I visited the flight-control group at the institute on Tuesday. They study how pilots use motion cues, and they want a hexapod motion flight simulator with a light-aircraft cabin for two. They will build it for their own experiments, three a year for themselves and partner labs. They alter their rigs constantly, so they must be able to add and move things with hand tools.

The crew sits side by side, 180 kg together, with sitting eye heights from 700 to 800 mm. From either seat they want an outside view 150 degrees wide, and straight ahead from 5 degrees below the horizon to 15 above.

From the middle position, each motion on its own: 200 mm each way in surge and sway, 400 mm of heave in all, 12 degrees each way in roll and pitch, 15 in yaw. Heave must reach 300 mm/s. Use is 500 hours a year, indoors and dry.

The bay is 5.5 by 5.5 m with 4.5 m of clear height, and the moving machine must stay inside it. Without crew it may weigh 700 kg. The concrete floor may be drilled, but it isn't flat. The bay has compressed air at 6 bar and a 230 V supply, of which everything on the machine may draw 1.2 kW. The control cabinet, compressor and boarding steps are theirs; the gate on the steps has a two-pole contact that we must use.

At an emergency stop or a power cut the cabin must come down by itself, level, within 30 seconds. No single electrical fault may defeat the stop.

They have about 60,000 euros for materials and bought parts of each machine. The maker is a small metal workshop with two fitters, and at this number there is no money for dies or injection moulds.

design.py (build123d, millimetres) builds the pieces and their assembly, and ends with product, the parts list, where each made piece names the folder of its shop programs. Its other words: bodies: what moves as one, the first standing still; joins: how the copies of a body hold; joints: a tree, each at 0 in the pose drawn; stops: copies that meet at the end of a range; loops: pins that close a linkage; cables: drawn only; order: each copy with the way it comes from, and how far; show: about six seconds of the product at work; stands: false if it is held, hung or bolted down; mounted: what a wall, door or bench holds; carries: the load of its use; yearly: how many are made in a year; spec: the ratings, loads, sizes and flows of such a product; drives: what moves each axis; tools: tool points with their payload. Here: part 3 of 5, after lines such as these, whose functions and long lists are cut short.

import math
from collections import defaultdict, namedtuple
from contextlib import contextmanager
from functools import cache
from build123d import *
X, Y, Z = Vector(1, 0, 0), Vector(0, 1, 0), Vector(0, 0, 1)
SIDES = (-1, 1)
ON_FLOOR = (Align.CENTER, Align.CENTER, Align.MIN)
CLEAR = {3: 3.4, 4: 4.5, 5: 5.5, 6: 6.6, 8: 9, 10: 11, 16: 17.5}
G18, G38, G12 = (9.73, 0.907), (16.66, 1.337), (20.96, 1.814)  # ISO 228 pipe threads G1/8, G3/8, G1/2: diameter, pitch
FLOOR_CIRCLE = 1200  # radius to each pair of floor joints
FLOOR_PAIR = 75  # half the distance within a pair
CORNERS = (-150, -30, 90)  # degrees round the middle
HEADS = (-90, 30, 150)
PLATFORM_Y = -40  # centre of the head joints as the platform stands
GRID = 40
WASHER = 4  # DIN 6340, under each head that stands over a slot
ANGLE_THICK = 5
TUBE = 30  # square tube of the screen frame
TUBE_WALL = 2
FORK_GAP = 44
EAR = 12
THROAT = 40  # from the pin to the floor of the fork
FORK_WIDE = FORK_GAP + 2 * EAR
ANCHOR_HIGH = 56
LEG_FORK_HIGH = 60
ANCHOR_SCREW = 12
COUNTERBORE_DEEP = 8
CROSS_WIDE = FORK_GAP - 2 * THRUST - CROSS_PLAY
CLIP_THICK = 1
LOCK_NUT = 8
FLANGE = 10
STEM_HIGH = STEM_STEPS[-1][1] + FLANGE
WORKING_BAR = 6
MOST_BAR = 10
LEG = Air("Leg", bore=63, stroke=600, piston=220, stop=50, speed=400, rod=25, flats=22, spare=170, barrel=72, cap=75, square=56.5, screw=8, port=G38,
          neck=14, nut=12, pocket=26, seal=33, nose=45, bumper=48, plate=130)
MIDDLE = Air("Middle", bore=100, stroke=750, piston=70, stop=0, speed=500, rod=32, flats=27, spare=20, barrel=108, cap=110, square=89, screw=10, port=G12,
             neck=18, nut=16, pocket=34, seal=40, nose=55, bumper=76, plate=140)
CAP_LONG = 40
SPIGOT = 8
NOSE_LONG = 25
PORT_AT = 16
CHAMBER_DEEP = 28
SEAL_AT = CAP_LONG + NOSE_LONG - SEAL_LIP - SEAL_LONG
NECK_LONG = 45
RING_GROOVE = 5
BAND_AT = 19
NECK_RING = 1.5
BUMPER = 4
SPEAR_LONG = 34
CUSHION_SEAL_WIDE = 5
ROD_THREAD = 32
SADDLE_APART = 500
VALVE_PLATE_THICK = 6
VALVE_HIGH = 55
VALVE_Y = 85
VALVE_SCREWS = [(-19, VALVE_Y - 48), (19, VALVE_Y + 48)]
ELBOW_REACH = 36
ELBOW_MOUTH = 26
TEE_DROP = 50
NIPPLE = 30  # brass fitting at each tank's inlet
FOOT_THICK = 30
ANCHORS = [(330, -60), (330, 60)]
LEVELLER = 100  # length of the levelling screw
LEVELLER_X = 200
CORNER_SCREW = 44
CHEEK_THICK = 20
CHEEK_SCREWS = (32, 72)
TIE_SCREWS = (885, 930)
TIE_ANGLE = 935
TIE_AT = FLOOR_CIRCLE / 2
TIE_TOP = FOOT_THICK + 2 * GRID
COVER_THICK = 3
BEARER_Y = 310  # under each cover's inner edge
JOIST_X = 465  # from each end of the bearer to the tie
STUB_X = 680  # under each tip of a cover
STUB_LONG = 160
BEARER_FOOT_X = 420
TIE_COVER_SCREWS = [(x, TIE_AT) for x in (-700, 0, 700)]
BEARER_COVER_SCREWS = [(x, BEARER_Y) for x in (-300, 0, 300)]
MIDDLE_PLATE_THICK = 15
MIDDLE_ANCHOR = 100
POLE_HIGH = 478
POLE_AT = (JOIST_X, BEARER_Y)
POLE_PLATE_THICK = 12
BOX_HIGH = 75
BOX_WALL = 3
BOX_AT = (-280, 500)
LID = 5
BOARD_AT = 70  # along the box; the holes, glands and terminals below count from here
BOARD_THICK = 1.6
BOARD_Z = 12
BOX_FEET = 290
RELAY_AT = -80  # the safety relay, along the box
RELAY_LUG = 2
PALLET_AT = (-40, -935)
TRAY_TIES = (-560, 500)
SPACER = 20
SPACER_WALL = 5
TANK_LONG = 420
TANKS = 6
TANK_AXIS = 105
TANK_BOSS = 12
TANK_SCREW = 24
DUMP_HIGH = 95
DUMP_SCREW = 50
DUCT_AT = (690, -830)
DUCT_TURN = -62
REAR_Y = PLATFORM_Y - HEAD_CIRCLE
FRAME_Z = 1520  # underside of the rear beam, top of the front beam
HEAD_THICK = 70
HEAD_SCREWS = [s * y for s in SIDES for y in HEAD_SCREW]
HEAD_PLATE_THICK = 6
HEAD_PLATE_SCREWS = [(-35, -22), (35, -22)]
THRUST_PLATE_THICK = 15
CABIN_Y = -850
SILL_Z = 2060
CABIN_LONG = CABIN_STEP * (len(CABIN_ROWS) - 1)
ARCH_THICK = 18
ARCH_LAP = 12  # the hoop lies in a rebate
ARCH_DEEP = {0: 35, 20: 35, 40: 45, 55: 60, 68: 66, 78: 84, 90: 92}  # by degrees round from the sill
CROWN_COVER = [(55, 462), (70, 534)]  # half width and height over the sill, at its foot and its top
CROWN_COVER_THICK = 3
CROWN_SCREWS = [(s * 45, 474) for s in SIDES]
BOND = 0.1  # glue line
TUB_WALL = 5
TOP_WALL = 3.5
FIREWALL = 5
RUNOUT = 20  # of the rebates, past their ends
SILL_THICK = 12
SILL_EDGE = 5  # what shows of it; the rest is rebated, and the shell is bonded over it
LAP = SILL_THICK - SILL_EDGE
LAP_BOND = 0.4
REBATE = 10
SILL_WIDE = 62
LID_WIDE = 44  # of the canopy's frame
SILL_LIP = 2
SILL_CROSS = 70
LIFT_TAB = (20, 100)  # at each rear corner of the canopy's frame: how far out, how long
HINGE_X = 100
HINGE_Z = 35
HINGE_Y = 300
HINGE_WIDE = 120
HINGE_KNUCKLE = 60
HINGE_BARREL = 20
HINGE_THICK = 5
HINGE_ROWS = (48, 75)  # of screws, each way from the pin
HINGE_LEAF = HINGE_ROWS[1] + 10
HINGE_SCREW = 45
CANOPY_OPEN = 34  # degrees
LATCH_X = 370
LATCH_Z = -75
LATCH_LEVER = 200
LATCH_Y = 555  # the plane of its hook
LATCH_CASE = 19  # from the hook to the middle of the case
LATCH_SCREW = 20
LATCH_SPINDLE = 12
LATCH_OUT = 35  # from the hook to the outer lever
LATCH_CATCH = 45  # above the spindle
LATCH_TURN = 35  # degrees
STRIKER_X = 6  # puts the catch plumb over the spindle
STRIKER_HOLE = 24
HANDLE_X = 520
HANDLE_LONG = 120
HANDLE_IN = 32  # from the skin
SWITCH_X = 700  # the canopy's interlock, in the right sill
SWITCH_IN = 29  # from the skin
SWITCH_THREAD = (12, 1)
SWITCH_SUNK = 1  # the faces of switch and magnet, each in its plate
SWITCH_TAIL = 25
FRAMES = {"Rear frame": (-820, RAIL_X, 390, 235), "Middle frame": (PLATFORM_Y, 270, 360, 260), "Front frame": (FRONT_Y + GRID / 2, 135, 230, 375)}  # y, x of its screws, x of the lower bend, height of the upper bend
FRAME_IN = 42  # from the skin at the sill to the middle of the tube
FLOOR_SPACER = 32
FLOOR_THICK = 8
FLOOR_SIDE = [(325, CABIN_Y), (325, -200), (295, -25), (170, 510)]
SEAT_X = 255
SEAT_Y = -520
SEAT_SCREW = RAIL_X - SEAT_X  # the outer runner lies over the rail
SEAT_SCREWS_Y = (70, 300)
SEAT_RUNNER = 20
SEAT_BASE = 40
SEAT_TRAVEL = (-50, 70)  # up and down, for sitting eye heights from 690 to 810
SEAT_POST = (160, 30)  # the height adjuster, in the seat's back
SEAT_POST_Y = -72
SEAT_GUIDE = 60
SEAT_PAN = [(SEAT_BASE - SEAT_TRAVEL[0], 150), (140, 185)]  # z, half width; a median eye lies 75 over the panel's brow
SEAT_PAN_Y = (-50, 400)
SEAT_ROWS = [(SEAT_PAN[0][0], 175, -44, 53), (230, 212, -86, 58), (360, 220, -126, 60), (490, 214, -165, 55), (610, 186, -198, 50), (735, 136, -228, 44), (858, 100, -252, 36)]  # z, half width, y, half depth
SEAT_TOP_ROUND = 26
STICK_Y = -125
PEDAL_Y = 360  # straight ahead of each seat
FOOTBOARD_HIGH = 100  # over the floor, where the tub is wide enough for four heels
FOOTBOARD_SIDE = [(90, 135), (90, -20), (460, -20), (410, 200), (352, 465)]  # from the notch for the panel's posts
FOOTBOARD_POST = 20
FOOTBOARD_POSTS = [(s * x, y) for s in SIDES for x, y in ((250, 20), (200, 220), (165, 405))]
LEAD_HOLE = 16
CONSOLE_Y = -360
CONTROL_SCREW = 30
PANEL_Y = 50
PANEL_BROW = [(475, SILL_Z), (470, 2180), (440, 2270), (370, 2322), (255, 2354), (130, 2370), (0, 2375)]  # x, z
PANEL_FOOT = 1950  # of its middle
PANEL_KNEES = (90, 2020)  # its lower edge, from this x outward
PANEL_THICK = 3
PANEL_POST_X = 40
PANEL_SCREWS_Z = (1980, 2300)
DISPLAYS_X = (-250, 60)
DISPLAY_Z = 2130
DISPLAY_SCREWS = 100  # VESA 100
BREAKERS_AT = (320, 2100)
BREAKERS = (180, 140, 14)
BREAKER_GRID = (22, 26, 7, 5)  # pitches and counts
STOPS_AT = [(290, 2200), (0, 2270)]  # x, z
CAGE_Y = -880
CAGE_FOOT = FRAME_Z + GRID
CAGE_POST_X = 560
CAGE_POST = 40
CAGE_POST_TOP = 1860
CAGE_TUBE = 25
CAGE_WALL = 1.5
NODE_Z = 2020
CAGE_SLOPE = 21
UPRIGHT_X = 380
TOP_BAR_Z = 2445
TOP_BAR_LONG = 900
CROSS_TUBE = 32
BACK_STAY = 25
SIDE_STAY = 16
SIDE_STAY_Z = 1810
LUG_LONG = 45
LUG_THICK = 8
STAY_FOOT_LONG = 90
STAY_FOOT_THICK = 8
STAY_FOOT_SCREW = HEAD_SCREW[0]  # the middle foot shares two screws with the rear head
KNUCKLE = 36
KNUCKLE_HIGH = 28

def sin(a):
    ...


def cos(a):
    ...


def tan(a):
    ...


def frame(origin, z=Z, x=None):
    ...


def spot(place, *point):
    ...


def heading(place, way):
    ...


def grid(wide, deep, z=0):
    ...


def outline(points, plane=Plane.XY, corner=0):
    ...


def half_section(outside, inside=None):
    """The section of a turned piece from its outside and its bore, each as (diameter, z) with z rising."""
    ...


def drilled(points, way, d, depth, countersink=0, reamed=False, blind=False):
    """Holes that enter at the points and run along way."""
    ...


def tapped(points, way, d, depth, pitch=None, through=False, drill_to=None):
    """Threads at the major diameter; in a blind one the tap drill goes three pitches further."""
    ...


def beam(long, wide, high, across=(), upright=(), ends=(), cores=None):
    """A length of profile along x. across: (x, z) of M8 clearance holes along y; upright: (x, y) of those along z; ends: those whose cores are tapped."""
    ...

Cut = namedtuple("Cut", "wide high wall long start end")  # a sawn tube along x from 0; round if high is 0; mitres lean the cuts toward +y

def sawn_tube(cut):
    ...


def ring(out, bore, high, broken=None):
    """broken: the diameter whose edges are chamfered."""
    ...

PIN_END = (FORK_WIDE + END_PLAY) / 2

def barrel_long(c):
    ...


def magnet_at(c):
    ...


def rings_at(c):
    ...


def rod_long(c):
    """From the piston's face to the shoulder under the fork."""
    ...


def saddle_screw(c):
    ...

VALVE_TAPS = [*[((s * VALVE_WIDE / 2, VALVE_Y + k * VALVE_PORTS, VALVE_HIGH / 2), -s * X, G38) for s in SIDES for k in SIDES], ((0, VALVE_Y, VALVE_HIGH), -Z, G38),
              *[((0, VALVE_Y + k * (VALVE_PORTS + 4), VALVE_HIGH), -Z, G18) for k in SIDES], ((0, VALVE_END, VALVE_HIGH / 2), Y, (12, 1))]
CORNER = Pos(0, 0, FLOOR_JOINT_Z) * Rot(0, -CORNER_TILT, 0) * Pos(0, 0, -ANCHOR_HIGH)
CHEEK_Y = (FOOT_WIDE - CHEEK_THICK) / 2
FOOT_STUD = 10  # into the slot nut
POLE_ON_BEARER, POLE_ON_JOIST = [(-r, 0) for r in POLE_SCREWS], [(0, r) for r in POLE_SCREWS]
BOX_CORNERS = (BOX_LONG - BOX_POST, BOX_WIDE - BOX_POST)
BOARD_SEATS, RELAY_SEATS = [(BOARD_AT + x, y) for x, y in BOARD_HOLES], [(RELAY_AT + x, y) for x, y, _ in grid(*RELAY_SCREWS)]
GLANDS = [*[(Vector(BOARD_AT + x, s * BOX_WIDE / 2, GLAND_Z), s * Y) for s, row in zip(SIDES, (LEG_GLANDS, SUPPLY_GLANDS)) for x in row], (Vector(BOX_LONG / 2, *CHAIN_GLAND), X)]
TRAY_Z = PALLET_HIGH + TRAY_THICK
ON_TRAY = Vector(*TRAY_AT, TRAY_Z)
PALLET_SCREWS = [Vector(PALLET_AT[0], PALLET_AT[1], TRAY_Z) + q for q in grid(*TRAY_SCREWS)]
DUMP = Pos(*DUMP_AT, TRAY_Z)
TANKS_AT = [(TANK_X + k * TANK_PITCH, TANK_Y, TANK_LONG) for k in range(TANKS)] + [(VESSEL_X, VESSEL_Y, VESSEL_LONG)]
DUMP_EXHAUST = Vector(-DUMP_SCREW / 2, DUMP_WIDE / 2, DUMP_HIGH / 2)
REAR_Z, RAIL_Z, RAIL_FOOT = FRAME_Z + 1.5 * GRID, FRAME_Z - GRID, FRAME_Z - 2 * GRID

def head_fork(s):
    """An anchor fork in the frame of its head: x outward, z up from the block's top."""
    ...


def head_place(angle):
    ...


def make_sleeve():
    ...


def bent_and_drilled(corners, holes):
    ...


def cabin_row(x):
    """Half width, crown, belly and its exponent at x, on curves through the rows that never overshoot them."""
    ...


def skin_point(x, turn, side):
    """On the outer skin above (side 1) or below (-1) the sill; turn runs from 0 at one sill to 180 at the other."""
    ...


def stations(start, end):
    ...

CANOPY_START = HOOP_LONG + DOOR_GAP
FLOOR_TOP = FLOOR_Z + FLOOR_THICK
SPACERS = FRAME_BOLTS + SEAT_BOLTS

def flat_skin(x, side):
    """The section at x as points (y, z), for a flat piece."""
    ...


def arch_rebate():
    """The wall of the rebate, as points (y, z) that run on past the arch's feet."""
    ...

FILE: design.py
def arch_outline():
    inner = [(q.Y - deep * cos(turn), q.Z - deep * sin(turn)) for turn, deep in ARCH_DEEP.items() for q in [skin_point(0, turn, 1)]]
    with BuildSketch() as s:
        with BuildLine():
            outer, inner = Spline(*flat_skin(0, 1)), Spline(*inner, *[(-y, z) for y, z in inner[-2::-1]])
            Line(outer @ 0, inner @ 0)
            Line(outer @ 1, inner @ 1)
        make_face()
    return s.sketch


def make_arch():
    """At the cut, behind the crew's heads."""
    with BuildPart() as p:
        extrude(arch_outline(), ARCH_THICK - ARCH_LAP, dir=Z)
        with BuildSketch(Plane.XY.offset(ARCH_THICK - ARCH_LAP)):
            with BuildLine():
                wall = Spline(*arch_rebate())
                Line(wall @ 1, wall @ 0)
            make_face()
            add(arch_outline(), mode=Mode.INTERSECT)
        extrude(amount=ARCH_LAP, dir=Z)
        drilled([(y, z, 0) for y, z in CROWN_SCREWS], Z, 2.5, ARCH_THICK - 3, blind=True)
    return p.part


def make_crown_cover():
    """On the back of the arch; its origin is the middle of its foot."""
    foot = CROWN_COVER[0][1]
    side = [(x, z - foot) for x, z in CROWN_COVER]
    with BuildPart() as p:
        extrude(outline([*side, *[(-x, y) for x, y in side[::-1]]], corner=4), CROWN_COVER_THICK)
        drilled([(x, z - foot, CROWN_COVER_THICK) for x, z in CROWN_SCREWS], -Z, CLEAR[4], CROWN_COVER_THICK, countersink=8.2)
    return p.part


NOSE_END = CABIN_LONG + BOND + FIREWALL


def sill_outline(start, wide, tab, lift=None):
    """A flat frame along the sill from start to the nose, with two tabs for the hinges."""
    with BuildSketch() as s:
        with BuildLine():
            outer = [(x, cabin_row(x)[0] + SILL_LIP) for x in stations(start, NOSE_END)]
            inner = [(x, cabin_row(x)[0] - wide) for x in stations(start, CABIN_LONG - SILL_CROSS)]
            side = HINGE_WIDE / 2 + 5
            Spline(*outer)
            Spline(*inner)
            Line(outer[0], inner[0])
            Polyline(outer[-1], (NOSE_END, HINGE_Y + side), (CABIN_LONG + tab, HINGE_Y + side), (CABIN_LONG + tab, HINGE_Y - side), (NOSE_END, HINGE_Y - side), (NOSE_END, 0), (inner[-1][0], 0), inner[-1])
        make_face()
        if lift:
            out, long = lift
            with Locations((start + out + long / 2, outer[0][1])):
                RectangleRounded(long, 2 * out, out / 2)
        mirror(about=Plane.XZ)
    return s.sketch


def sill_rebate(start, side, wall):
    """The wall of the left rebate, just inside the shell that is bonded over it; it runs on past both ends."""
    points = []
    for x in stations(start - RUNOUT, NOSE_END + RUNOUT):
        high = cabin_row(x)[1 if side > 0 else 2]
        slope = (cabin_row(x + 1)[0] - cabin_row(x - 1)[0]) / 2
        points.append((x, skin_point(x, math.degrees(LAP / high), side).Y - wall * math.hypot(1, slope) - LAP_BOND))
    return points


def rebates(wall, z):
    with BuildSketch(Plane.XY.offset(z)) as s:
        with BuildLine():
            near, far = Spline(*wall), Spline(*[(x, y + REBATE) for x, y in wall])
            Line(near @ 0, far @ 0)
            Line(near @ 1, far @ 1)
        make_face()
        mirror(about=Plane.XZ)
    return s.sketch


def hinge_screws(way, z):
    return [(CABIN_LONG + HINGE_X + way * x, s * HINGE_Y + k * HINGE_SCREW, z) for s in SIDES for x in HINGE_ROWS for k in SIDES]


def frame_x(name):
    return round(cabin_row(FRAMES[name][0] - CABIN_Y)[0]) - FRAME_IN


SILL_PLAN, SILL_REBATE = (0, SILL_WIDE, HINGE_X + HINGE_LEAF + 2), sill_rebate(0, -1, TUB_WALL)
LID_PLAN, LID_REBATE = (CANOPY_START, LID_WIDE, HINGE_X - HINGE_ROWS[0] + 12, LIFT_TAB), sill_rebate(CANOPY_START, 1, TOP_WALL)
SILL_SCREWS = [(FRAMES[name][0] - CABIN_Y, s * frame_x(name), SILL_EDGE) for name in FRAMES for s in SIDES]
LATCH_SCREWS = [(LATCH_X + s * LATCH_SCREW, LATCH_Y - LATCH_CASE, SILL_EDGE) for s in SIDES]
HANDLE_Y = round(cabin_row(HANDLE_X)[0]) - HANDLE_IN
HANDLE_SCREWS = [(HANDLE_X + k * HANDLE_LONG / 2, s * HANDLE_Y, 0) for s in SIDES for k in SIDES]
SWITCH_Y = SWITCH_IN - round(cabin_row(SWITCH_X)[0])


def make_sill():
    with BuildPart() as p:
        extrude(Pos(0, 0, -LAP) * sill_outline(*SILL_PLAN), SILL_THICK, dir=Z)
        extrude(rebates(SILL_REBATE, -LAP), LAP, dir=Z, mode=Mode.SUBTRACT)
        tapped(hinge_screws(1, SILL_EDGE), -Z, 6, SILL_THICK, through=True)
        drilled(SILL_SCREWS, -Z, CLEAR[8], SILL_THICK, countersink=18.4)
        drilled(LATCH_SCREWS, -Z, CLEAR[6], SILL_THICK, countersink=13.8)
        drilled([(LATCH_X + STRIKER_X, LATCH_Y, SILL_EDGE)], -Z, STRIKER_HOLE, SILL_THICK)
        tapped([(SWITCH_X, SWITCH_Y, SILL_EDGE)], -Z, SWITCH_THREAD[0], SILL_THICK, SWITCH_THREAD[1], through=True)
    return p.part


def make_canopy_frame():
    with BuildPart() as p:
        extrude(sill_outline(*LID_PLAN), SILL_THICK, dir=Z)
        extrude(rebates(LID_REBATE, SILL_EDGE), LAP, dir=Z, mode=Mode.SUBTRACT)
        tapped(hinge_screws(-1, SILL_THICK), -Z, 6, SILL_THICK, through=True)
        tapped([(LATCH_X + STRIKER_X, LATCH_Y, 0)], Z, 8, SILL_THICK, through=True)
        drilled(HANDLE_SCREWS, Z, CLEAR[6], SILL_THICK, countersink=13.8)
        tapped([(SWITCH_X, SWITCH_Y, 0)], Z, SWITCH_THREAD[0], SILL_THICK, SWITCH_THREAD[1], through=True)
    return p.part


FRAME_HIGH = SILL_Z + BOND - LAP - FLOOR_TOP - TUBE / 2


def frame_corners(name):
    _, _, low, high = FRAMES[name]
    side = [(low, 0), (frame_x(name), high), (frame_x(name), FRAME_HIGH)]
    return [*[(-x, z) for x, z in side[::-1]], *side]


def cabin_frame(name):
    """A U of steel tube that carries the sill, and whoever climbs over it, down to the platform."""
    return bent_and_drilled(frame_corners(name), [(s * FRAMES[name][1], 0) for s in SIDES])


def make_rear_frame():
    return cabin_frame("Rear frame")


def make_middle_frame():
    return cabin_frame("Middle frame")


def make_front_frame():
    return cabin_frame("Front frame")


def make_frame_sleeve():
    return make_sleeve()


def make_hinge_base():
    """About its pin, along y. The moving leaf's tail comes down on the base when the canopy is open."""
    floor, cheek = SILL_EDGE - HINGE_Z, (HINGE_WIDE - HINGE_KNUCKLE - 0.4) / 2
    with BuildPart() as p:
        with Locations((-HINGE_BARREL, 0, floor)):
            Box(HINGE_BARREL + HINGE_LEAF, HINGE_WIDE, HINGE_THICK, align=(Align.MIN, Align.CENTER, Align.MIN))
        with Locations(*[(0, s * (HINGE_WIDE - cheek) / 2, 0) for s in SIDES]):
            Cylinder(HINGE_BARREL, cheek, rotation=(90, 0, 0))
            Box(2 * HINGE_BARREL, cheek, -floor, align=(Align.CENTER, Align.CENTER, Align.MAX))
        Cylinder(7.97, HINGE_WIDE, rotation=(90, 0, 0))
        drilled([(x, s * HINGE_SCREW, floor + HINGE_THICK) for x in HINGE_ROWS for s in SIDES], -Z, CLEAR[6], HINGE_THICK)
    return p.part


def make_hinge_leaf():
    floor, tail, heel = SILL_EDGE + SILL_THICK - HINGE_Z, HINGE_Z - SILL_EDGE - HINGE_THICK, 12 - HINGE_ROWS[0]
    with BuildPart() as p:
        with Locations((-HINGE_LEAF, 0, floor)):
            Box(HINGE_LEAF + heel, HINGE_WIDE, HINGE_THICK, align=(Align.MIN, Align.CENTER, Align.MIN))
        with BuildSketch(Plane.XZ):
            Circle(HINGE_BARREL)
            Polygon((-HINGE_ROWS[1], floor), (0, floor), (0, 15), (-HINGE_ROWS[1], floor + HINGE_THICK), align=None)
            Polygon((0, 0), (12, 10 - tail), (30, -tail), (42, -tail), (0, 15), rotation=CANOPY_OPEN, align=None)
            Circle(8, mode=Mode.SUBTRACT)
        extrude(amount=HINGE_KNUCKLE / 2, both=True)
        drilled([(-x, s * HINGE_SCREW, floor + HINGE_THICK) for x in HINGE_ROWS for s in SIDES], -Z, CLEAR[6], HINGE_THICK)
    return p.part


LATCH_TOP, LATCH_SQUARE = -LAP - LATCH_Z, 8


def make_latch_case():
    """About the spindle, with the hook in the XZ plane and y outward. Two pegs stop the hook's tail."""
    with BuildPart() as p:
        with Locations((0, -LATCH_CASE, LATCH_TOP)):
            Box(2 * LATCH_SCREW + 20, 18, LATCH_TOP + 30, align=(Align.CENTER, Align.CENTER, Align.MAX))
        with BuildSketch(Plane.XZ.offset(LATCH_CASE)):
            with Locations((-7, -20), Rot(0, 0, LATCH_TURN) * Pos(7, -20)):
                Circle(3)
        extrude(amount=-LATCH_CASE)
        drilled([(0, 0, 0)], -Y, LATCH_SPINDLE + 0.06, 2 * LATCH_CASE)
        drilled([(s * LATCH_SCREW, -LATCH_CASE, LATCH_TOP) for s in SIDES], -Z, 6, 12)
    return p.part


def make_latch_hook():
    """With its spindle and the inner lever. The striker's cone pushes the sloping nose aside."""
    nose, under, face = STRIKER_X - 4.5, LATCH_CATCH + 0.2, LATCH_CASE - 9.1
    with BuildPart() as p:
        with BuildSketch(Plane.XZ):
            Circle(12)
            Polygon((-12, 0), (-18, under + 13), (-7, under + 13), (nose, under + 2), (nose, under), (-4, under), (-4, 0), align=None)
            Rectangle(8, 26, align=(Align.CENTER, Align.MAX))
        extrude(amount=face, both=True)
        with BuildSketch(Plane.XZ.offset(2 * LATCH_CASE - face)):
            with Locations((50, 0)):
                SlotCenterToCenter(100, 20)
        extrude(amount=10)
        with BuildSketch(Plane.XZ.offset(-LATCH_OUT)):
            Circle(LATCH_SPINDLE / 2)
        extrude(amount=LATCH_OUT + 2 * LATCH_CASE)
        with Locations((0, LATCH_OUT, 0)):
            Box(LATCH_SQUARE, 2 * LATCH_SQUARE, LATCH_SQUARE)
        drilled([(0, LATCH_OUT + LATCH_SQUARE, 0)], -Y, 4, 12)
    return p.part


def make_outer_lever():
    with BuildPart() as p:
        with BuildSketch(Plane.XZ.offset(-LATCH_OUT)):
            Circle(12)
            with Locations((-LATCH_LEVER / 2, 0)):
                SlotCenterToCenter(LATCH_LEVER, 16)
        extrude(amount=-LATCH_SQUARE - 3)
        with Locations((-LATCH_LEVER, LATCH_OUT, 0)):
            Box(1.6 * LATCH_LEVER, 10, 24, mode=Mode.SUBTRACT)  # room for the fingers
        with Locations((0, LATCH_OUT, 0)):
            Box(LATCH_SQUARE + 0.1, 2 * LATCH_SQUARE + 0.4, LATCH_SQUARE + 0.1, mode=Mode.SUBTRACT)
        drilled([(0, LATCH_OUT, 0)], Y, CLEAR[4], 2 * LATCH_SQUARE)
    return p.part


def make_striker():
    """Hangs from the canopy's frame, through the sill."""
    catch = LATCH_Z + LATCH_CATCH - SILL_EDGE
    with BuildPart() as p:
        revolve(half_section([(4, catch - 12), (16, catch - 2), (16, catch), (8, catch), (8, SILL_THICK - 1)]), Axis.Z)
        with BuildSketch():
            RegularPolygon(6.5, 6, major_radius=False)
        extrude(amount=-6)
    return p.part


def make_canopy_magnet():
    """Its thread runs along z from the hexagon."""
    with BuildPart() as p:
        Cylinder(SWITCH_THREAD[0] / 2, SILL_THICK - SWITCH_SUNK, align=ON_FLOOR)
        with BuildSketch():
            RegularPolygon(8.5, 6, major_radius=False)
        extrude(amount=-4)
    return p.part


def make_canopy_switch():
    with BuildPart() as p:
        add(make_canopy_magnet())
        Cylinder(SWITCH_THREAD[0] / 2, SWITCH_TAIL, align=(Align.CENTER, Align.CENTER, Align.MAX))
    return p.part


def make_handle():
    half, high = HANDLE_LONG / 2, 40
    with BuildLine() as path:
        FilletPolyline((-half, 0, 0), (-half, 0, high), (half, 0, high), (half, 0, 0), radius=15)
    with BuildPart() as p:
        with BuildSketch(Plane((-half, 0, 0))):
            Circle(6)
        sweep(path=path.wire())
        drilled([(s * half, 0, 0) for s in SIDES], Z, 6, 12)
    return p.part

def make_floor_spacer():
    return ring(SPACER, SPACER - 2 * SPACER_WALL, FLOOR_SPACER)


CONTROLS, PEDALS = [*[(s * SEAT_X, STICK_Y) for s in SIDES], (0, CONSOLE_Y)], [(s * SEAT_X, PEDAL_Y) for s in SIDES]
FOOTBOARD_TOP = FLOOR_TOP + FOOTBOARD_HIGH
PANEL_POST_Y, PANEL_POST_LONG = PANEL_Y + GRID / 2, PANEL_SCREWS_Z[1] + 25 - FLOOR_TOP
CONTROL_FIXINGS, PEDAL_FIXINGS = ([(x, y + k * CONTROL_SCREW) for x, y in units for k in SIDES] for units in (CONTROLS, PEDALS))
FLOOR_FIXINGS = [(s * (SEAT_X - SEAT_SCREW), SEAT_Y + y) for s in SIDES for y in SEAT_SCREWS_Y] + CONTROL_FIXINGS + FOOTBOARD_POSTS
POST_FIXINGS = [(s * PANEL_POST_X, PANEL_POST_Y) for s in SIDES]


def make_floor():
    """Its origin is the middle of its rear edge."""
    side = [(x, y - CABIN_Y) for x, y in FLOOR_SIDE]
    with BuildPart() as p:
        with BuildSketch():
            add(outline([*side, *[(-x, y) for x, y in side[::-1]]], corner=15))
            with Locations(*[(x, y - CABIN_Y) for x, y in SPACERS + FLOOR_FIXINGS + POST_FIXINGS]):
                Circle(CLEAR[8] / 2, mode=Mode.SUBTRACT)
        extrude(amount=FLOOR_THICK, dir=Z)
    return p.part


def make_footboard():
    """Carries the pedals, the heels and a foot put down on boarding. Its origin is the middle between the pedals, on its top face."""
    side = [(x, y - PEDAL_Y) for x, y in FOOTBOARD_SIDE]
    with BuildPart() as p:
        with BuildSketch():
            add(outline([*side, *[(-x, y) for x, y in side[::-1]]], corner=10))
            for d, holes in ((CLEAR[8], PEDAL_FIXINGS), (LEAD_HOLE, PEDALS)):
                with Locations(*[(x, y - PEDAL_Y) for x, y in holes]):
                    Circle(d / 2, mode=Mode.SUBTRACT)
        extrude(amount=FLOOR_THICK, dir=-Z)
        drilled([(x, y - PEDAL_Y, 0) for x, y in FOOTBOARD_POSTS], -Z, CLEAR[8], FLOOR_THICK, countersink=18.4)
    return p.part


def make_footboard_post():
    high = FOOTBOARD_HIGH - FLOOR_THICK
    with BuildPart() as p:
        Cylinder(FOOTBOARD_POST / 2, high, align=ON_FLOOR)
        tapped([(0, 0, 0)], Z, 8, 20)
        tapped([(0, 0, high)], -Z, 8, 20)
    return p.part


SEAT_HOLES = [(s * SEAT_SCREW, y, 0) for s in SIDES for y in SEAT_SCREWS_Y]
SEAT_HEAD = (SEAT_POST[0] + 30, SEAT_POST[1], 10)  # of the post; it ends the seat's rise
SEAT_GUIDE_TOP = SEAT_PAN[0][0] + SEAT_GUIDE


def make_seat_base():
    """Runners, a plate, and the post on which a worm winds the seat up and down."""
    rear, front = SEAT_POST_Y - SEAT_POST[1], SEAT_SCREWS_Y[1] + 30
    with BuildPart() as p:
        with Locations(*[(s * SEAT_SCREW, sum(SEAT_SCREWS_Y) / 2, 0) for s in SIDES]):
            Box(30, SEAT_SCREWS_Y[1] - SEAT_SCREWS_Y[0] + 60, SEAT_RUNNER, align=ON_FLOOR)
        with Locations((0, (rear + front) / 2, SEAT_RUNNER)):
            Box(SEAT_HEAD[0], front - rear, SEAT_BASE - SEAT_RUNNER, align=ON_FLOOR)
        with Locations((0, SEAT_POST_Y, SEAT_BASE)):
            Box(*SEAT_POST, SEAT_GUIDE_TOP + SEAT_TRAVEL[1] - SEAT_BASE, align=ON_FLOOR)
        with Locations((0, SEAT_POST_Y, SEAT_GUIDE_TOP + SEAT_TRAVEL[1])):
            Box(*SEAT_HEAD, align=ON_FLOOR)
        drilled(SEAT_HOLES, Z, 8, 20)
    return p.part


def make_seat():
    with BuildPart() as p:
        for z, half, y, deep in SEAT_ROWS:
            with BuildSketch(Plane((0, y, z))):
                RectangleRounded(2 * half, 2 * deep, 0.85 * deep)
        loft()
        fillet(p.edges().group_by(Axis.Z)[-1], SEAT_TOP_ROUND)
        for z, half in SEAT_PAN:
            with BuildSketch(Plane((0, sum(SEAT_PAN_Y) / 2, z))):
                RectangleRounded(2 * half, SEAT_PAN_Y[1] - SEAT_PAN_Y[0], 40)
        loft(ruled=True)
        with Locations((0, STICK_Y - SEAT_Y, 0)):
            Box(130, 120, SEAT_PAN[1][0], align=ON_FLOOR, mode=Mode.SUBTRACT)  # for the stick
        with Locations((0, SEAT_POST_Y, 0)):
            Box(SEAT_POST[0] + 0.2, SEAT_POST[1] + 0.2, SEAT_GUIDE_TOP, align=ON_FLOOR, mode=Mode.SUBTRACT)
        with Locations((0, SEAT_POST_Y, SEAT_GUIDE_TOP)):
            Box(SEAT_HEAD[0] + 0.2, SEAT_HEAD[1] + 0.2, SEAT_TRAVEL[1] - SEAT_TRAVEL[0] + SEAT_HEAD[2] + 2, align=ON_FLOOR, mode=Mode.SUBTRACT)
    return p.part


def control_holes():
    drilled([(0, s * CONTROL_SCREW, 0) for s in SIDES], Z, 8, 20)


def make_stick():
    with BuildPart() as p:
        Box(110, 100, 90, align=ON_FLOOR)
        revolve(half_section([(80, 90), (30, 150), (20, 150), (20, 300), (36, 305), (32, 350), (42, 400), (30, 420)]), Axis.Z)
        control_holes()
    return p.part


def make_pedals():
    with BuildPart() as p:
        Box(70, 110, 50, align=ON_FLOOR)
        with Locations((0, 0, 40)):
            Box(260, 130, 30, align=ON_FLOOR)
        with Locations(*[Location((s * 85, 10, 145), (-25, 0, 0)) for s in SIDES]):
            Box(80, 16, 180)
        control_holes()
    return p.part


def make_console():
    with BuildPart() as p:
        extrude(outline([(-260, 0), (300, 0), (300, 380), (160, 340), (-260, 340)], Plane.YZ, corner=6), 30, both=True)
        with Locations(*[(x, 190, 380) for x in (-18, 0, 18)]):
            Box(8, 14, 110)  # power, propeller and mixture levers
        control_holes()
    return p.part


def make_panel_post():
    return beam(PANEL_POST_LONG, 1, 1, ends=[-1])


INSTRUMENTS = [*[(x, DISPLAY_Z) for x in DISPLAYS_X], BREAKERS_AT]
DISPLAY_HOLES = [(x + u, z + v) for x, z in INSTRUMENTS for u, v, _ in grid(DISPLAY_SCREWS, DISPLAY_SCREWS)]
STOP_HOLE = 22  # M22 panel hole


def make_panel():
    """Drawn in its own plane: y up from its lower edge, z toward the crew."""
    top, (middle, knee) = [(x, z - PANEL_FOOT) for x, z in PANEL_BROW], PANEL_KNEES
    foot = [(middle, 0), (middle, knee - PANEL_FOOT), (top[0][0], knee - PANEL_FOOT), top[0]]
    with BuildPart() as p:
        with BuildSketch():
            with BuildLine():
                Spline(*top, *[(-x, y) for x, y in top[-2::-1]])
                Polyline(*[(-x, y) for x, y in foot[::-1]], *foot)
            make_face()
            for d, holes in ((CLEAR[4], DISPLAY_HOLES), (CLEAR[8], [(s * PANEL_POST_X, z) for s in SIDES for z in PANEL_SCREWS_Z]), (STOP_HOLE, STOPS_AT)):
                with Locations(*[(x, z - PANEL_FOOT) for x, z in holes]):
                    Circle(d / 2, mode=Mode.SUBTRACT)
        extrude(amount=PANEL_THICK, dir=Z)
    return p.part


def make_display():
    with BuildPart() as p:
        with BuildSketch():
            RectangleRounded(300, 200, 10)
        extrude(amount=28)
        with Locations((0, 0, 28)):
            Box(230, 170, 4, mode=Mode.SUBTRACT)
        with Locations(*[(s * 133, y, 28) for s in SIDES for y in (-70, 0, 70)]):
            Cylinder(9, 12, align=ON_FLOOR)
        drilled(grid(DISPLAY_SCREWS, DISPLAY_SCREWS), Z, 4, 10)
    return p.part


def make_breaker_panel():
    with BuildPart() as p:
        with BuildSketch():
            RectangleRounded(*BREAKERS[:2], 5)
        extrude(amount=BREAKERS[2])
        with Locations((0, 0, BREAKERS[2])):
            with GridLocations(*BREAKER_GRID):
                Cylinder(5, 10, align=ON_FLOOR)
        drilled(grid(DISPLAY_SCREWS, DISPLAY_SCREWS), Z, 4, 10)
    return p.part


def make_stop_button():
    with BuildPart() as p:
        revolve(half_section([(20, -45), (20, -14), (STOP_HOLE, -14), (STOP_HOLE, 0), (30, 0), (30, 10), (18, 10), (18, 20), (40, 20), (40, 27), (28, 33)]), Axis.Z)
    return p.part


# ---------------------------------------------------------------- cage behind the seats

POST_FACE, UPRIGHT_FACE = CAGE_POST_X - CAGE_POST / 2, UPRIGHT_X - CAGE_TUBE / 2
CROSSING = CAGE_TUBE / 2 / sin(2 * CAGE_SLOPE)  # from the node to where a half bar meets the long one
UPRIGHT_FOOT = NODE_Z - UPRIGHT_X * tan(CAGE_SLOPE) + CAGE_TUBE / 2 / cos(CAGE_SLOPE)
KNUCKLE_TOP = FRAME_Z + 3 * GRID + STAY_FOOT_THICK + KNUCKLE_HIGH
LUG_Y = CAGE_Y - (CAGE_TUBE + LUG_LONG) / 2
BACK_RUN, SIDE_RUN = (LUG_Y - REAR_Y, NODE_Z - LUG_THICK / 2 - KNUCKLE_TOP), (CAGE_Y - CAGE_POST / 2 - REAR_Y, SIDE_STAY_Z - KNUCKLE_TOP)
BACK_LEAN, SIDE_LEAN = (math.degrees(math.atan2(*run)) for run in (BACK_RUN, SIDE_RUN))


def cage_bar(long, start, end):
    return Cut(CAGE_TUBE, CAGE_TUBE, CAGE_WALL, long, start, end)


CAGE = {
    "Cage post": Cut(CAGE_POST, CAGE_POST, TUBE_WALL, CAGE_POST_TOP - CAGE_FOOT, 0, 0),
    "Cross tube": Cut(CROSS_TUBE, 0, TUBE_WALL, 2 * POST_FACE, 0, 0),
    "Long diagonal": cage_bar((POST_FACE + UPRIGHT_FACE) / cos(CAGE_SLOPE), CAGE_SLOPE, CAGE_SLOPE),
    "Upper diagonal": cage_bar(UPRIGHT_FACE / cos(CAGE_SLOPE) - CROSSING, -CAGE_SLOPE, 90 - 2 * CAGE_SLOPE),
    "Lower diagonal": cage_bar(POST_FACE / cos(CAGE_SLOPE) - CROSSING, 90 - 2 * CAGE_SLOPE, -CAGE_SLOPE),
    "Upright": cage_bar(TOP_BAR_Z - CAGE_TUBE / 2 - UPRIGHT_FOOT, -CAGE_SLOPE, 0),
    "Top bar": cage_bar(TOP_BAR_LONG, 0, 0),
    "Back stay": Cut(BACK_STAY, 0, TUBE_WALL, math.hypot(*BACK_RUN), BACK_LEAN, BACK_LEAN),
    "Side stay": Cut(SIDE_STAY, 0, TUBE_WALL, math.hypot(*SIDE_RUN), SIDE_LEAN, SIDE_LEAN - 90),
}


def make_cage_post():
    return sawn_tube(CAGE["Cage post"])


def make_cross_tube():
    return sawn_tube(CAGE["Cross tube"])


def make_long_diagonal():
    return sawn_tube(CAGE["Long diagonal"])


def make_upper_diagonal():
    return sawn_tube(CAGE["Upper diagonal"])


def make_lower_diagonal():
    return sawn_tube(CAGE["Lower diagonal"])


def make_upright():
    return sawn_tube(CAGE["Upright"])


def make_top_bar():
    return sawn_tube(CAGE["Top bar"])


def make_back_stay():
    return sawn_tube(CAGE["Back stay"])


def make_side_stay():
    return sawn_tube(CAGE["Side stay"])


def make_lug():
    with BuildPart() as p:
        with BuildSketch() as s:
            Rectangle(GRID, LUG_LONG)
            fillet(s.vertices().group_by(Axis.Y)[0], 12)
        extrude(amount=LUG_THICK / 2, both=True)
    return p.part


def make_stay_foot():
    with BuildPart() as p:
        with BuildSketch():
            RectangleRounded(STAY_FOOT_LONG, GRID + 6, 4)
            with GridLocations(2 * STAY_FOOT_SCREW, 0, 2, 1):
                Circle(CLEAR[8] / 2, mode=Mode.SUBTRACT)
        extrude(amount=STAY_FOOT_THICK)
    return p.part


def make_knuckle():
    with BuildPart() as p:
        Cylinder(KNUCKLE / 2, KNUCKLE_HIGH, align=ON_FLOOR)
    return p.part


def make_padding():
    """Foam, open to the front, drawn in by three ties."""
    long, d = 2 * UPRIGHT_FACE - 20, 48
    waists = [q for k in (-1, 0, 1) for q in ((d, k * long / 4 - 20), (d - 8, k * long / 4), (d, k * long / 4 + 20))]
    with BuildPart() as p:
        revolve(half_section([(d - 6, -long / 2), (d, 12 - long / 2), *waists, (d, long / 2 - 12), (d - 6, long / 2)]), Axis.Z)
        with Locations((0, -CAGE_TUBE / 2, 0)):
            Box(CAGE_TUBE, d, long, align=(Align.CENTER, Align.MIN, Align.CENTER), mode=Mode.SUBTRACT)
    return p.part


# ================================================================ where each copy goes, in the order of assembly

PLACES, BODIES, JOINS, JOINTS, LOOPS, STOPS, DRIVES, CABLES = defaultdict(list), defaultdict(list), [], [], [], [], [], []
BENCHES, CURRENT_BODY = [[]], ["base"]
Host = namedtuple("Host", "name along nuts")


def listed(v):
    return [round(c, 4) for c in Vector(v)]


def copy_of(piece, place):
    PLACES[piece].append(place)
    BODIES[CURRENT_BODY[-1]].append(f"{piece}-{len(PLACES[piece])}")
    return BODIES[CURRENT_BODY[-1]][-1]


def step(names, way=Z, travel=100, **more):
    BENCHES[-1].append({"put": names, **(more or {"from": listed(way), "travel": travel})})


def put(piece, places, way=Z, travel=100, join=None, **more):
    """Copies that come in together along one way; join is (copy, kind). Gives the first one's name."""
    names = [copy_of(piece, place) for place in (places if isinstance(places, list) else [places])]
    step(names, way, travel, **more)
    JOINS.extend([name, *join] for name in names if join)
    return names[0]


@contextmanager
def on_body(name):
    CURRENT_BODY.append(name)
    yield
    CURRENT_BODY.pop()


@contextmanager
def aside(name, way=Z, travel=200, **more):
    """What is put inside this block is built on the bench, and then comes in as one."""
    BENCHES.append([])
    yield
    steps = BENCHES.pop()
    BENCHES[-1].append({"group": name, "steps": steps})
    step(["@" + name], way, travel, **more)


def screws(piece, points, out, **more):
    """Heads that bear at the points and look along out."""
    return put(piece, [frame(p, out) for p in points], out, int(piece.rpartition("x")[2]) + 2, **more)


def on_washers(piece, points, out, **more):
    """Screws whose heads stand over a slot."""
    put("Washer", [frame(p, out) for p in points], out, 10, **more)
    screws(piece, [Vector(p) + WASHER * Vector(out) for p in points], out, **more)


SLOTTED = []


def put_beam(piece, place, way=Z, travel=130):
    """A profile; the slot nuts that it gets later are slid in before it is fitted."""
    host = Host(copy_of(piece, place), heading(place, X), [])
    steps = [{"put": [host.name]}]
    SLOTTED.append((host, place, steps))
    BENCHES[-1].append({"group": host.name.lower(), "steps": steps})
    step(["@" + host.name.lower()], way, travel)
    return host


def to_slot(host, piece, grip, points, out, fit=screws, **more):
    """Screws through grip of metal into slot nuts; the points lie on the host's face."""
    host.nuts.extend((copy_of("Slot nut", frame(p, out, host.along)), Vector(p)) for p in points)
    fit(piece, [Vector(p) + grip * Vector(out) for p in points], out, **more)


def through_to_slot(host, cells_deep, points, out, **more):
    """The same through a profile, one or two cells deep."""
    to_slot(host, {1: "Button screw M8x55", 2: "Screw M8x95"}[cells_deep], cells_deep * GRID, points, out, on_washers, **more)


def to_cores(points, out):
    """Screws through one cell of a profile into a tapped core or plug."""
    on_washers("Button screw M8x65", points, out)


def put_angle(piece, corner, a, b):
    """An angle bracket whose legs run from the corner along a and b. Gives the seat under each leg's hole."""
    put(piece, frame(corner, a.cross(b), a), a + b, 30)
    return [Vector(corner) + way * GRID / 2 for way in (a, b)]


def across(x, y, z):
    return Pos(x, y, z)


def fore_aft(x, y, z):
    return frame((x, y, z), Z, Y)


def standing(x, y, z):
    return frame((x, y, z), -X, Z)


def end_cap(piece, host, at, out, x=None):
    put(piece, frame(at, out, x), out, 15, join=(host.name, "press"))


def weld_plug(piece, tube, at, out, x):
    put(piece, frame(at, out, x), out, 30, join=(tube, "weld"))  # TIG


def fork_with_cups(piece, cup, place):
    name = put(piece, place)
    for s in SIDES:
        put(cup, place * frame((s * FORK_GAP / 2, 0, 0), s * X), heading(place, s * X), 15, join=(name, "press"))
    return name


def fit_anchor_fork(place):
    """Gives the points on its seat where its two screws go."""
    with aside(f"anchor fork {len(PLACES['Anchor fork']) + 1}", heading(place, Z), 30):
        fork_with_cups("Anchor fork", "Thick needle cup", place)
    return [spot(place, s * ANCHOR_SCREW, 0, -ANCHOR_HIGH) for s in SIDES]


ANCHOR_GRIP = ANCHOR_HIGH - THROAT - COUNTERBORE_DEEP


def screw_anchor_fork(place, piece="Screw M8x25"):
    out = heading(place, Z)
    screws(piece, [q + ANCHOR_GRIP * out for q in fit_anchor_fork(place)], out)


Universal = namedtuple("Universal", "centre anchor thick thin cross fork")


def universal(anchor, toward, outward):
    """The frames of a universal joint whose leg runs toward a point; the thin pin's head looks outward."""
    centre, thick = anchor.position, heading(anchor, X)
    along = (toward - centre).normalized()
    thin = along.cross(thick).normalized()
    thin *= math.copysign(1, thin.dot(outward))
    return Universal(centre, anchor, thick, thin, frame(centre, thick.cross(thin), thick), frame(centre, -along, thin))


def cross_block(u, way):
    with aside(f"cross {len(PLACES['Cross block']) + 1}", way, 50):
        block = put("Cross block", u.cross)
        for piece, axis in (("Thick thrust washer", u.thick), ("Thin thrust washer", u.thin)):
            for s in SIDES:
                put(piece, frame(u.centre + s * CROSS_WIDE / 2 * axis, s * axis), s * axis, 5, join=(block, "glue"))


def thick_pin(u, way):
    put("Thick pin", frame(u.centre, way * u.thick, u.thin.cross(u.thick)), way * u.thick, FORK_WIDE + 2)


def thin_pin(u, travel=FORK_WIDE + 6, then=None):
    pin = frame(u.centre, u.thin, heading(u.fork, Y))
    put("Thin pin", pin, u.thin, travel, **({"path": [listed(travel * u.thin), then]} if then else {}))
    put("Clip", pin * Pos(0, 0, -PIN_END - CLIP_THICK - 0.02), heading(pin, -X), 15)


# ---------------------------------------------------------------- base

FEET = [Rot(0, 0, a) * Pos(FLOOR_CIRCLE, 0, 0) for a in CORNERS]
FLOOR_FORKS = [foot * CORNER * Pos(0, s * FLOOR_PAIR, ANCHOR_HIGH) for foot in FEET for s in SIDES]
MIDDLE_FORK = Pos(0, 0, MIDDLE_PLATE_THICK + ANCHOR_HIGH)
LEFT_COVER, RIGHT_COVER = (Rot(0, 0, a) * Pos(0, 0, TIE_TOP) for a in (60, -60))
BOX = RIGHT_COVER * Pos(*BOX_AT, COVER_THICK)
UNDER_BOARD = BOX * Pos(BOARD_AT, 0, 0)
POLE_FOOT = spot(RIGHT_COVER, *POLE_AT, COVER_THICK + POLE_PLATE_THICK)
CONDUIT_CLIP = Pos(POLE_FOOT + POLE_HIGH * Z)
DUCT = Pos(*DUCT_AT, 0) * Rot(0, 0, DUCT_TURN)
TANK_OUTLETS, TANK_INLETS = [], []


def build_bearers(place):
    """The frame under a cover: it stands on two feet, and is screwed to the tie. Gives its bearer and the joist under the pole."""
    def toward_tie(x, long):
        return place * fore_aft(x, TIE_AT - (GRID + long) / 2, -GRID / 2)

    def feet(piece, points, out):
        put(piece, [frame(q, out) for q in points], out, FOOT_STUD + 2)

    outward = heading(place, Y)
    with aside(f"bearers {len(PLACES['Bearer']) + 1}"):
        bearer = put_beam("Bearer", place * across(0, BEARER_Y, -GRID / 2))
        joists = [put_beam("Joist", toward_tie(s * JOIST_X, TIE_AT - BEARER_Y - GRID)) for s in SIDES]
        to_cores([spot(place, s * JOIST_X, BEARER_Y - GRID / 2, -GRID / 2) for s in SIDES], -outward)
        to_slot(bearer, "Bearer foot", 0, [spot(place, s * BEARER_FOOT_X, BEARER_Y, -GRID) for s in SIDES], -Z, feet)
    put("Stub", [toward_tie(s * STUB_X, STUB_LONG) for s in SIDES])
    to_cores([spot(place, s * x, TIE_AT + GRID / 2, -GRID / 2) for x in (JOIST_X, STUB_X) for s in SIDES], outward)
    return bearer, joists[1]


def build_base():
    for n, foot in enumerate(FEET):
        plate = foot * CORNER
        with aside(f"corner {n + 1}"):
            put("Foot", foot)
            put("Cheek", [foot * frame((0, s * CHEEK_Y + CHEEK_THICK / 2, FOOT_THICK), -Y, X) for s in SIDES])
            screws("Countersunk screw M8x45", [spot(foot, x, s * CHEEK_Y, 0.2) for x in CHEEK_SCREWS for s in SIDES], -Z)
            put("Corner plate", plate, heading(plate, Z))
            screws("Screw M8x35", [spot(plate, q) for q in grid(2 * CORNER_SCREW, 2 * CHEEK_Y)], heading(plate, Z))
        put("Levelling screw", foot * Pos(LEVELLER_X, 0, LEVELLER))
        put("Foot anchor", [foot * Pos(x, y, FOOT_THICK) for x, y in ANCHORS])
    ties = []
    for turn in (180, 60, -60):
        tie = Rot(0, 0, turn) * Pos(0, TIE_AT, TIE_TOP)
        ties.append(put_beam("Tie", tie * Pos(0, 0, -GRID)))
        on_washers("Screw M8x100", [spot(tie, s * x, 0, 0) for x in TIE_SCREWS for s in SIDES], Z)
        for s in SIDES:
            on_foot, on_tie = put_angle("Angle bracket", spot(tie, s * TIE_ANGLE, GRID / 2, -2 * GRID), heading(tie, Y), Z)
            screws("Button screw M8x16", [on_foot + ANGLE_THICK * Z], Z)
            to_slot(ties[-1], "Button screw M8x16", ANGLE_THICK, [on_tie], heading(tie, Y))
    for place in FLOOR_FORKS:
        screw_anchor_fork(place)
    put("Middle plate", Location())
    put("Plate anchor", [Pos(q) for q in grid(2 * MIDDLE_ANCHOR, 2 * MIDDLE_ANCHOR, MIDDLE_PLATE_THICK)])
    screw_anchor_fork(MIDDLE_FORK, "Screw M8x20")

    (left_bearer, _), (right_bearer, joist) = (build_bearers(place) for place in (LEFT_COVER, RIGHT_COVER))
    put("Left cover", LEFT_COVER)
    with aside("right cover"):
        put("Right cover", RIGHT_COVER)
        with aside("junction box"):
            box = put("Junction box", BOX)
            feet = [spot(BOX, s * BOX_FEET / 2, 0, 0) for s in SIDES]
            put("Insert M4", [frame(q, -Z) for q in feet], -Z, 10, join=(box, "press"))
            put("Insert M4", [BOX * Pos(q) for q in grid(*BOX_CORNERS, BOX_HIGH)], Z, 10, join=(box, "press"))
            put("Insert M3", [BOX * Pos(x, y, BOARD_Z) for x, y in BOARD_SEATS + RELAY_SEATS], Z, BOX_HIGH, join=(box, "press"))
            put("Board", UNDER_BOARD * Pos(0, 0, BOARD_Z))
            screws("Screw M3x6", [spot(BOX, x, y, BOARD_Z + BOARD_THICK) for x, y in BOARD_SEATS], Z)
            put("Safety relay", BOX * Pos(RELAY_AT, 0, BOARD_Z))
            screws("Screw M3x6", [spot(BOX, x, y, BOARD_Z + RELAY_LUG) for x, y in RELAY_SEATS], Z)
            put("Gland nut", [BOX * frame(at - BOX_WALL * out, -out, Z) for at, out in GLANDS], Z, BOX_HIGH)
            for at, out in GLANDS:
                put("Gland", BOX * frame(at, out, Z), heading(BOX, out), 12)
            put("Box lid", BOX * Pos(0, 0, BOX_HIGH))
            screws("Screw M4x12", [spot(BOX, q) for q in grid(*BOX_CORNERS, BOX_HIGH + LID)], Z)
        screws("Screw M4x10", [q - COVER_THICK * Z for q in feet], -Z)
    for tie, bearer, place in zip(ties[1:], (left_bearer, right_bearer), (LEFT_COVER, RIGHT_COVER)):
        for host, holes in ((tie, TIE_COVER_SCREWS), (bearer, BEARER_COVER_SCREWS)):
            to_slot(host, "Button screw M8x14", COVER_THICK, [spot(place, x, y, 0) for x, y in holes], Z)
    under_pole = RIGHT_COVER * Pos(*POLE_AT, 0)
    with aside("pole"):
        put("Pole plate", under_pole * Pos(0, 0, COVER_THICK))
        put("Pole", Pos(POLE_FOOT))
        screws("Countersunk screw M10x35", [spot(under_pole, 0, 0, COVER_THICK + 0.2)], -Z)
        put("Conduit clip", CONDUIT_CLIP)
    for host, holes in ((right_bearer, POLE_ON_BEARER), (joist, POLE_ON_JOIST)):
        to_slot(host, "Screw M8x25", COVER_THICK + POLE_PLATE_THICK, [spot(under_pole, x, y, 0) for x, y in holes], Z)

    put("Pallet", Pos(*PALLET_AT, 0))
    seats = [(x, -TIE_AT, TIE_TOP) for x in TRAY_TIES]
    put("Tray spacer", [Pos(q) for q in seats])
    put("Tray", Pos(ON_TRAY))
    screws("Wood screw 5x25", [q - 0.1 * Z for q in PALLET_SCREWS], Z)
    to_slot(ties[0], "Screw M8x50", TRAY_Z - TIE_TOP, seats, Z)
    for x, y, long in TANKS_AT:
        bright, axis = long == TANK_LONG, Vector(x, y, TRAY_Z + TANK_AXIS)
        put("Tank" if bright else "Blue vessel", Pos(x, y, TRAY_Z))
        screws("Screw M6x8", [(x, y + s * (long / 2 + TANK_SCREW), TRAY_Z + 3) for s in SIDES], Z)
        inlet = frame(axis - (long / 2 + TANK_BOSS) * Y, -Y, X)
        put("Non-return valve" if bright else "Nipple", inlet, -Y, 12)
        TANK_INLETS.append(inlet * Pos(0, 0, NIPPLE))
        TANK_OUTLETS.append(frame(axis + (long / 2 + TANK_BOSS) * Y, Y, -Z))
        put("Tee", TANK_INLETS[-1], -Y, 12)
        put("Elbow", TANK_OUTLETS[-1], Y, 12)
    put("Safety valve", TANK_INLETS[TANKS - 1] * frame((ELBOW_MOUTH, -TEE_DROP, ELBOW_REACH), X, Y), X, 16, join=(f"Tee-{TANKS}", "press"))
    put("Dump valve", DUMP)
    screws("Screw M6x8", [spot(DUMP, s * DUMP_SCREW, 0, 3) for s in SIDES], Z, path=[[0, 0, DUMP_HIGH + 10]])
    put("Silencer", DUMP * frame(DUMP_EXHAUST, Y, X), Y, 12)
    put("Floor duct", DUCT)


# ---------------------------------------------------------------- legs

HEAD_FORKS = [head_place(a) * head_fork(s) for a in HEADS for s in SIDES]
MIDDLE_HEAD = frame((0, PLATFORM_Y, RAIL_FOOT - THRUST_PLATE_THICK - ANCHOR_HIGH), -Z, X)
Leg = namedtuple("Leg", "tag air floor head axis hand")
Station = namedtuple("Station", "valve ports working supply plug sensor")
LEGS, STATIONS = [], {}
for n, top in enumerate(HEAD_FORKS):
    foot = FLOOR_FORKS[(n + 1) % 6]
    low, high = foot.position, top.position
    along = (high - low).normalized()
    axis = frame(low, along, Z.cross(along))  # y is the leg's upper side, where the valve sits
    LEGS.append(Leg(str(n + 1), LEG, universal(foot, high, low - FLOOR_FORKS[((n + 1) % 6) ^ 1].position), universal(top, low, high - HEAD_FORKS[n ^ 1].position),
                    axis, math.copysign(1, heading(axis, X).dot(low + high))))
LEGS.append(Leg("7", MIDDLE, universal(MIDDLE_FORK, MIDDLE_HEAD.position, -Y), universal(MIDDLE_HEAD, MIDDLE_FORK.position, -Y), frame(MIDDLE_FORK.position, MIDDLE_HEAD.position - MIDDLE_FORK.position, X), 1))


def build_cap(c, kind, place, tag):
    """Gives its bumper's name."""
    out = heading(place, Z)
    with aside(f"{kind} cap {tag}", out, 700 if kind == "front" else 30):
        name = put(f"{c.name} {kind} cap", place)
        put(f"{c.name} cap ring", place * Pos(0, 0, -SPIGOT / 2), -out, 10)
        if kind == "front":
            put(f"{c.name} rod seal", place * Pos(0, 0, SEAL_AT), -out, SPIGOT + CAP_LONG + NOSE_LONG + 5)
            put(f"{c.name} bush", place * frame((0, 0, CHAMBER_DEEP), -Z, X), -out, SEAL_AT + SPIGOT + 5, join=(name, "press"))
        if c is LEG:
            put("Cushion seal", place * Pos(0, 0, -CUSHION_SEAL_WIDE), -out, 10)
            put("Cushion needle", place * frame((-c.cap / 2, 0, PORT_AT), -X, Y), heading(place, -X), 20)
        bumper = put(f"{c.name} bumper", place * Pos(0, 0, -SPIGOT - BUMPER), -out, 10, join=(name, "glue"))
    return bumper


def build_station(leg, middle, caps):
    c, up = leg.air, heading(leg.axis, Y)
    plate = leg.axis * frame((0, c.barrel / 2, middle), Y, -X)
    valve = plate * Pos(0, 0, VALVE_PLATE_THICK)
    sensor_place = leg.axis * Pos(0, -c.barrel / 2, middle)
    put(f"{c.name} position sensor", sensor_place, -up, 40)
    put(f"{c.name} saddle", [leg.axis * Pos(0, 0, middle + s * SADDLE_APART / 2) for s in SIDES], -up, 150)
    put(f"{c.name} valve plate", plate, up)
    screws("Screw M6x20", [spot(valve, q) for q in grid(2 * saddle_screw(c), SADDLE_APART)], up)
    put("Valve", valve, up)
    screws("Screw M4x60", [spot(valve, x, y, VALVE_HIGH) for x, y in VALVE_SCREWS], up)
    working = []
    for at, way, thread in VALVE_TAPS:
        end = math.copysign(1, at[1] - VALVE_Y)
        if way == Y:
            piece, place = "Valve plug", valve * frame(at, -way, X)
            plug = place
        elif thread == G18:
            piece, place = "Pressure sensor", valve * frame(at, -way, X)
        elif way == -Z:
            piece, place = "Supply tee" if c is LEG else "Elbow", valve * frame(at, -way, leg.hand * X)
            supply = place
        else:
            piece, place = "Elbow" if way.X == leg.hand else "Silencer", valve * frame(at, -way, end * Y)
            working += [place] * (piece == "Elbow")
        put(piece, place, heading(place, Z), 12)
    ports = [place * frame((c.cap / 2, 0, PORT_AT), X, -Z) for place in caps]
    for piece, port in zip((f"{c.name} blocking valve", "Leg return valve" if c is LEG else "Middle blocking valve"), ports):
        put(piece, port, heading(port, Z), 12)
    STATIONS[leg.tag] = Station(valve, ports, working, supply, plug, sensor_place)


def build_leg(leg):
    c, axis, tag, along = leg.air, leg.axis, leg.tag, heading(leg.axis, Z)
    span = (leg.head.centre - leg.floor.centre).length
    rear = LEG_FORK_HIGH + CAP_LONG + STEM_HIGH * (c is LEG)  # the barrel's lower end
    face = span - THROAT - ROD_THREAD - rod_long(c)  # the piston's upper face
    out = face - rear - SPIGOT - BUMPER - c.piston
    ports = Rot(0, 0, 90 - 90 * leg.hand)
    rear_cap, front_cap = axis * Pos(0, 0, rear) * ports * Rot(180, 0, 0), axis * Pos(0, 0, rear + barrel_long(c)) * ports
    if c is MIDDLE:  # its upper port looks forward, clear of the deck's inner beams
        front_cap *= Rot(0, 0, 90)
    cross, barrel_body, rod_body, head_cross = (f"{part} {tag}" for part in ("floor cross", "barrel", "rod", "head cross"))

    with on_body(cross):
        cross_block(leg.floor, heading(leg.floor.anchor, Z))
        thick_pin(leg.floor, 1)
    with aside(f"leg {tag}", along, 60), on_body(barrel_body):
        barrel_name = put(f"{c.name} barrel", axis * Pos(0, 0, rear))
        with aside(f"piston and rod {tag}", along, barrel_long(c) + SPEAR_LONG), on_body(rod_body):
            piston_place = axis * Pos(0, 0, face - c.piston)
            rod_name = put(f"{c.name} rod", axis * Pos(0, 0, face))
            stop_tube = c.stop and put("Stop tube", axis * Pos(0, 0, face), -along, c.stop + 110, join=(rod_name, "glue"))  # retaining compound
            put(f"{c.name} neck ring", axis * Pos(0, 0, face - 0.4 * NECK_RING), -along, 80)
            with aside(f"piston {tag}", -along, 80):
                piston_name = put(f"{c.name} piston", piston_place)
                for s, z in zip(SIDES, rings_at(c)):
                    put(f"{c.name} cup seal", piston_place * frame((0, 0, z + RING_GROOVE * (s < 0)), s * Z), s * along, 50)
                put(f"{c.name} guide band", piston_place * Pos(0, 0, BAND_AT), in_place="wound")
                put(f"{c.name} magnet", piston_place * Pos(0, 0, magnet_at(c)), along, 10, join=(piston_name, "glue"))
            JOINS.append([piston_name, rod_name, "glue"])  # retaining compound, on the nut's thread too
            put(f"{c.name} piston nut", piston_place * frame((0, 0, c.piston - NECK_LONG), -Z, X), -along, c.piston + 10)
        bumpers = [build_cap(c, "front", front_cap, tag), build_cap(c, "rear", rear_cap, tag)]
        screws(f"Screw M{c.screw}x60", [spot(front_cap, q) for q in grid(c.square, c.square, CAP_LONG)], along)
        if c is LEG:
            put("Stem", axis * Pos(0, 0, LEG_FORK_HIGH), -along, 20)
            screws("Screw M8x70", [spot(rear_cap, q) for q in grid(c.square, c.square, CAP_LONG + FLANGE)], -along)
            put("Lock nut", axis * Pos(0, 0, LEG_FORK_HIGH), -along, 35)
        else:
            screws("Screw M10x60", [spot(rear_cap, q) for q in grid(c.square, c.square, CAP_LONG)], -along)
        with aside(f"floor fork {tag}", -along, 25):
            fork_with_cups("Leg fork", "Thin needle cup", leg.floor.fork)
        with on_body(rod_body):
            put("Lock nut", axis * Pos(0, 0, span - LEG_FORK_HIGH - LOCK_NUT), along, 35)
            with aside(f"head fork {tag}", along, 25):
                fork_with_cups("Leg fork", "Thin needle cup", leg.head.fork)
        build_station(leg, rear + barrel_long(c) / 2, (rear_cap, front_cap))
    with on_body(cross):
        thin_pin(leg.floor, FORK_WIDE + (6 if c is LEG else 150))
    with on_body(head_cross):
        cross_block(leg.head, along)

    def hinge(name, on, moves, at, way):
        JOINTS.append({"name": f"{name} {tag}", "type": "hinge", "on": on, "moves": moves, "at": listed(at), "axis": listed(way)})

    name = f"leg {tag}" if c is LEG else "middle"
    travel = [round(-out, 2), round(c.stroke - out, 2)]
    hinge("floor pin", "base", cross, leg.floor.centre, leg.floor.thick)
    hinge("floor cross pin", cross, barrel_body, leg.floor.centre, leg.floor.thin)
    JOINTS.append({"name": name, "type": "turn-slide", "on": barrel_body, "moves": rod_body, "at": listed(spot(front_cap, 0, 0, CAP_LONG)), "axis": listed(along), "range": travel})
    if tag == "1":
        hinge("head cross pin", rod_body, head_cross, leg.head.centre, leg.head.thin)
        hinge("head pin", head_cross, "platform", leg.head.centre, leg.head.thick)
    else:
        hinge("head pin", "platform", head_cross, leg.head.centre, leg.head.thick)
        for s in SIDES:  # the thin pin runs in a needle cup in each ear
            LOOPS.append({"between": [rod_body, head_cross], "at": listed(leg.head.centre + leg.head.thin * s * (FORK_GAP + EAR) / 2), "axis": listed(leg.head.thin)})
    STOPS.extend({"joint": f"{name}.slide", "at": at, "between": [striker, bumper]} for at, striker, bumper in zip(travel, (piston_name, stop_tube or piston_name), bumpers[::-1]))
    per_bar = 0.1 * math.pi / 4 * c.bore**2  # N; the middle cylinder takes the dead weight off the legs. There is no brake: at a stop the legs run in
    DRIVES.append({"joint": f"{name}.slide", "by": [barrel_name, rod_name], "rated": round(WORKING_BAR * per_bar, -1), "peak": round(MOST_BAR * per_bar, -1), "speed": c.speed, "brake": False})


# ---------------------------------------------------------------- platform

def build_head(angle, way, travel):
    place, out = head_place(angle), heading(head_place(angle), X)
    with aside(f"head {angle}", way, travel):
        put("Head block", place)
        for s in SIDES:
            screw_anchor_fork(place * head_fork(s))
        put("Head plate", place * frame((HEAD_THICK / 2, 0, 0), X, Y), out, 20)
        screws("Button screw M6x16", [spot(place, HEAD_THICK / 2 + HEAD_PLATE_THICK, y, z) for y, z in HEAD_PLATE_SCREWS], out)
    return [spot(place, 0, y, 0) for y in HEAD_SCREWS]
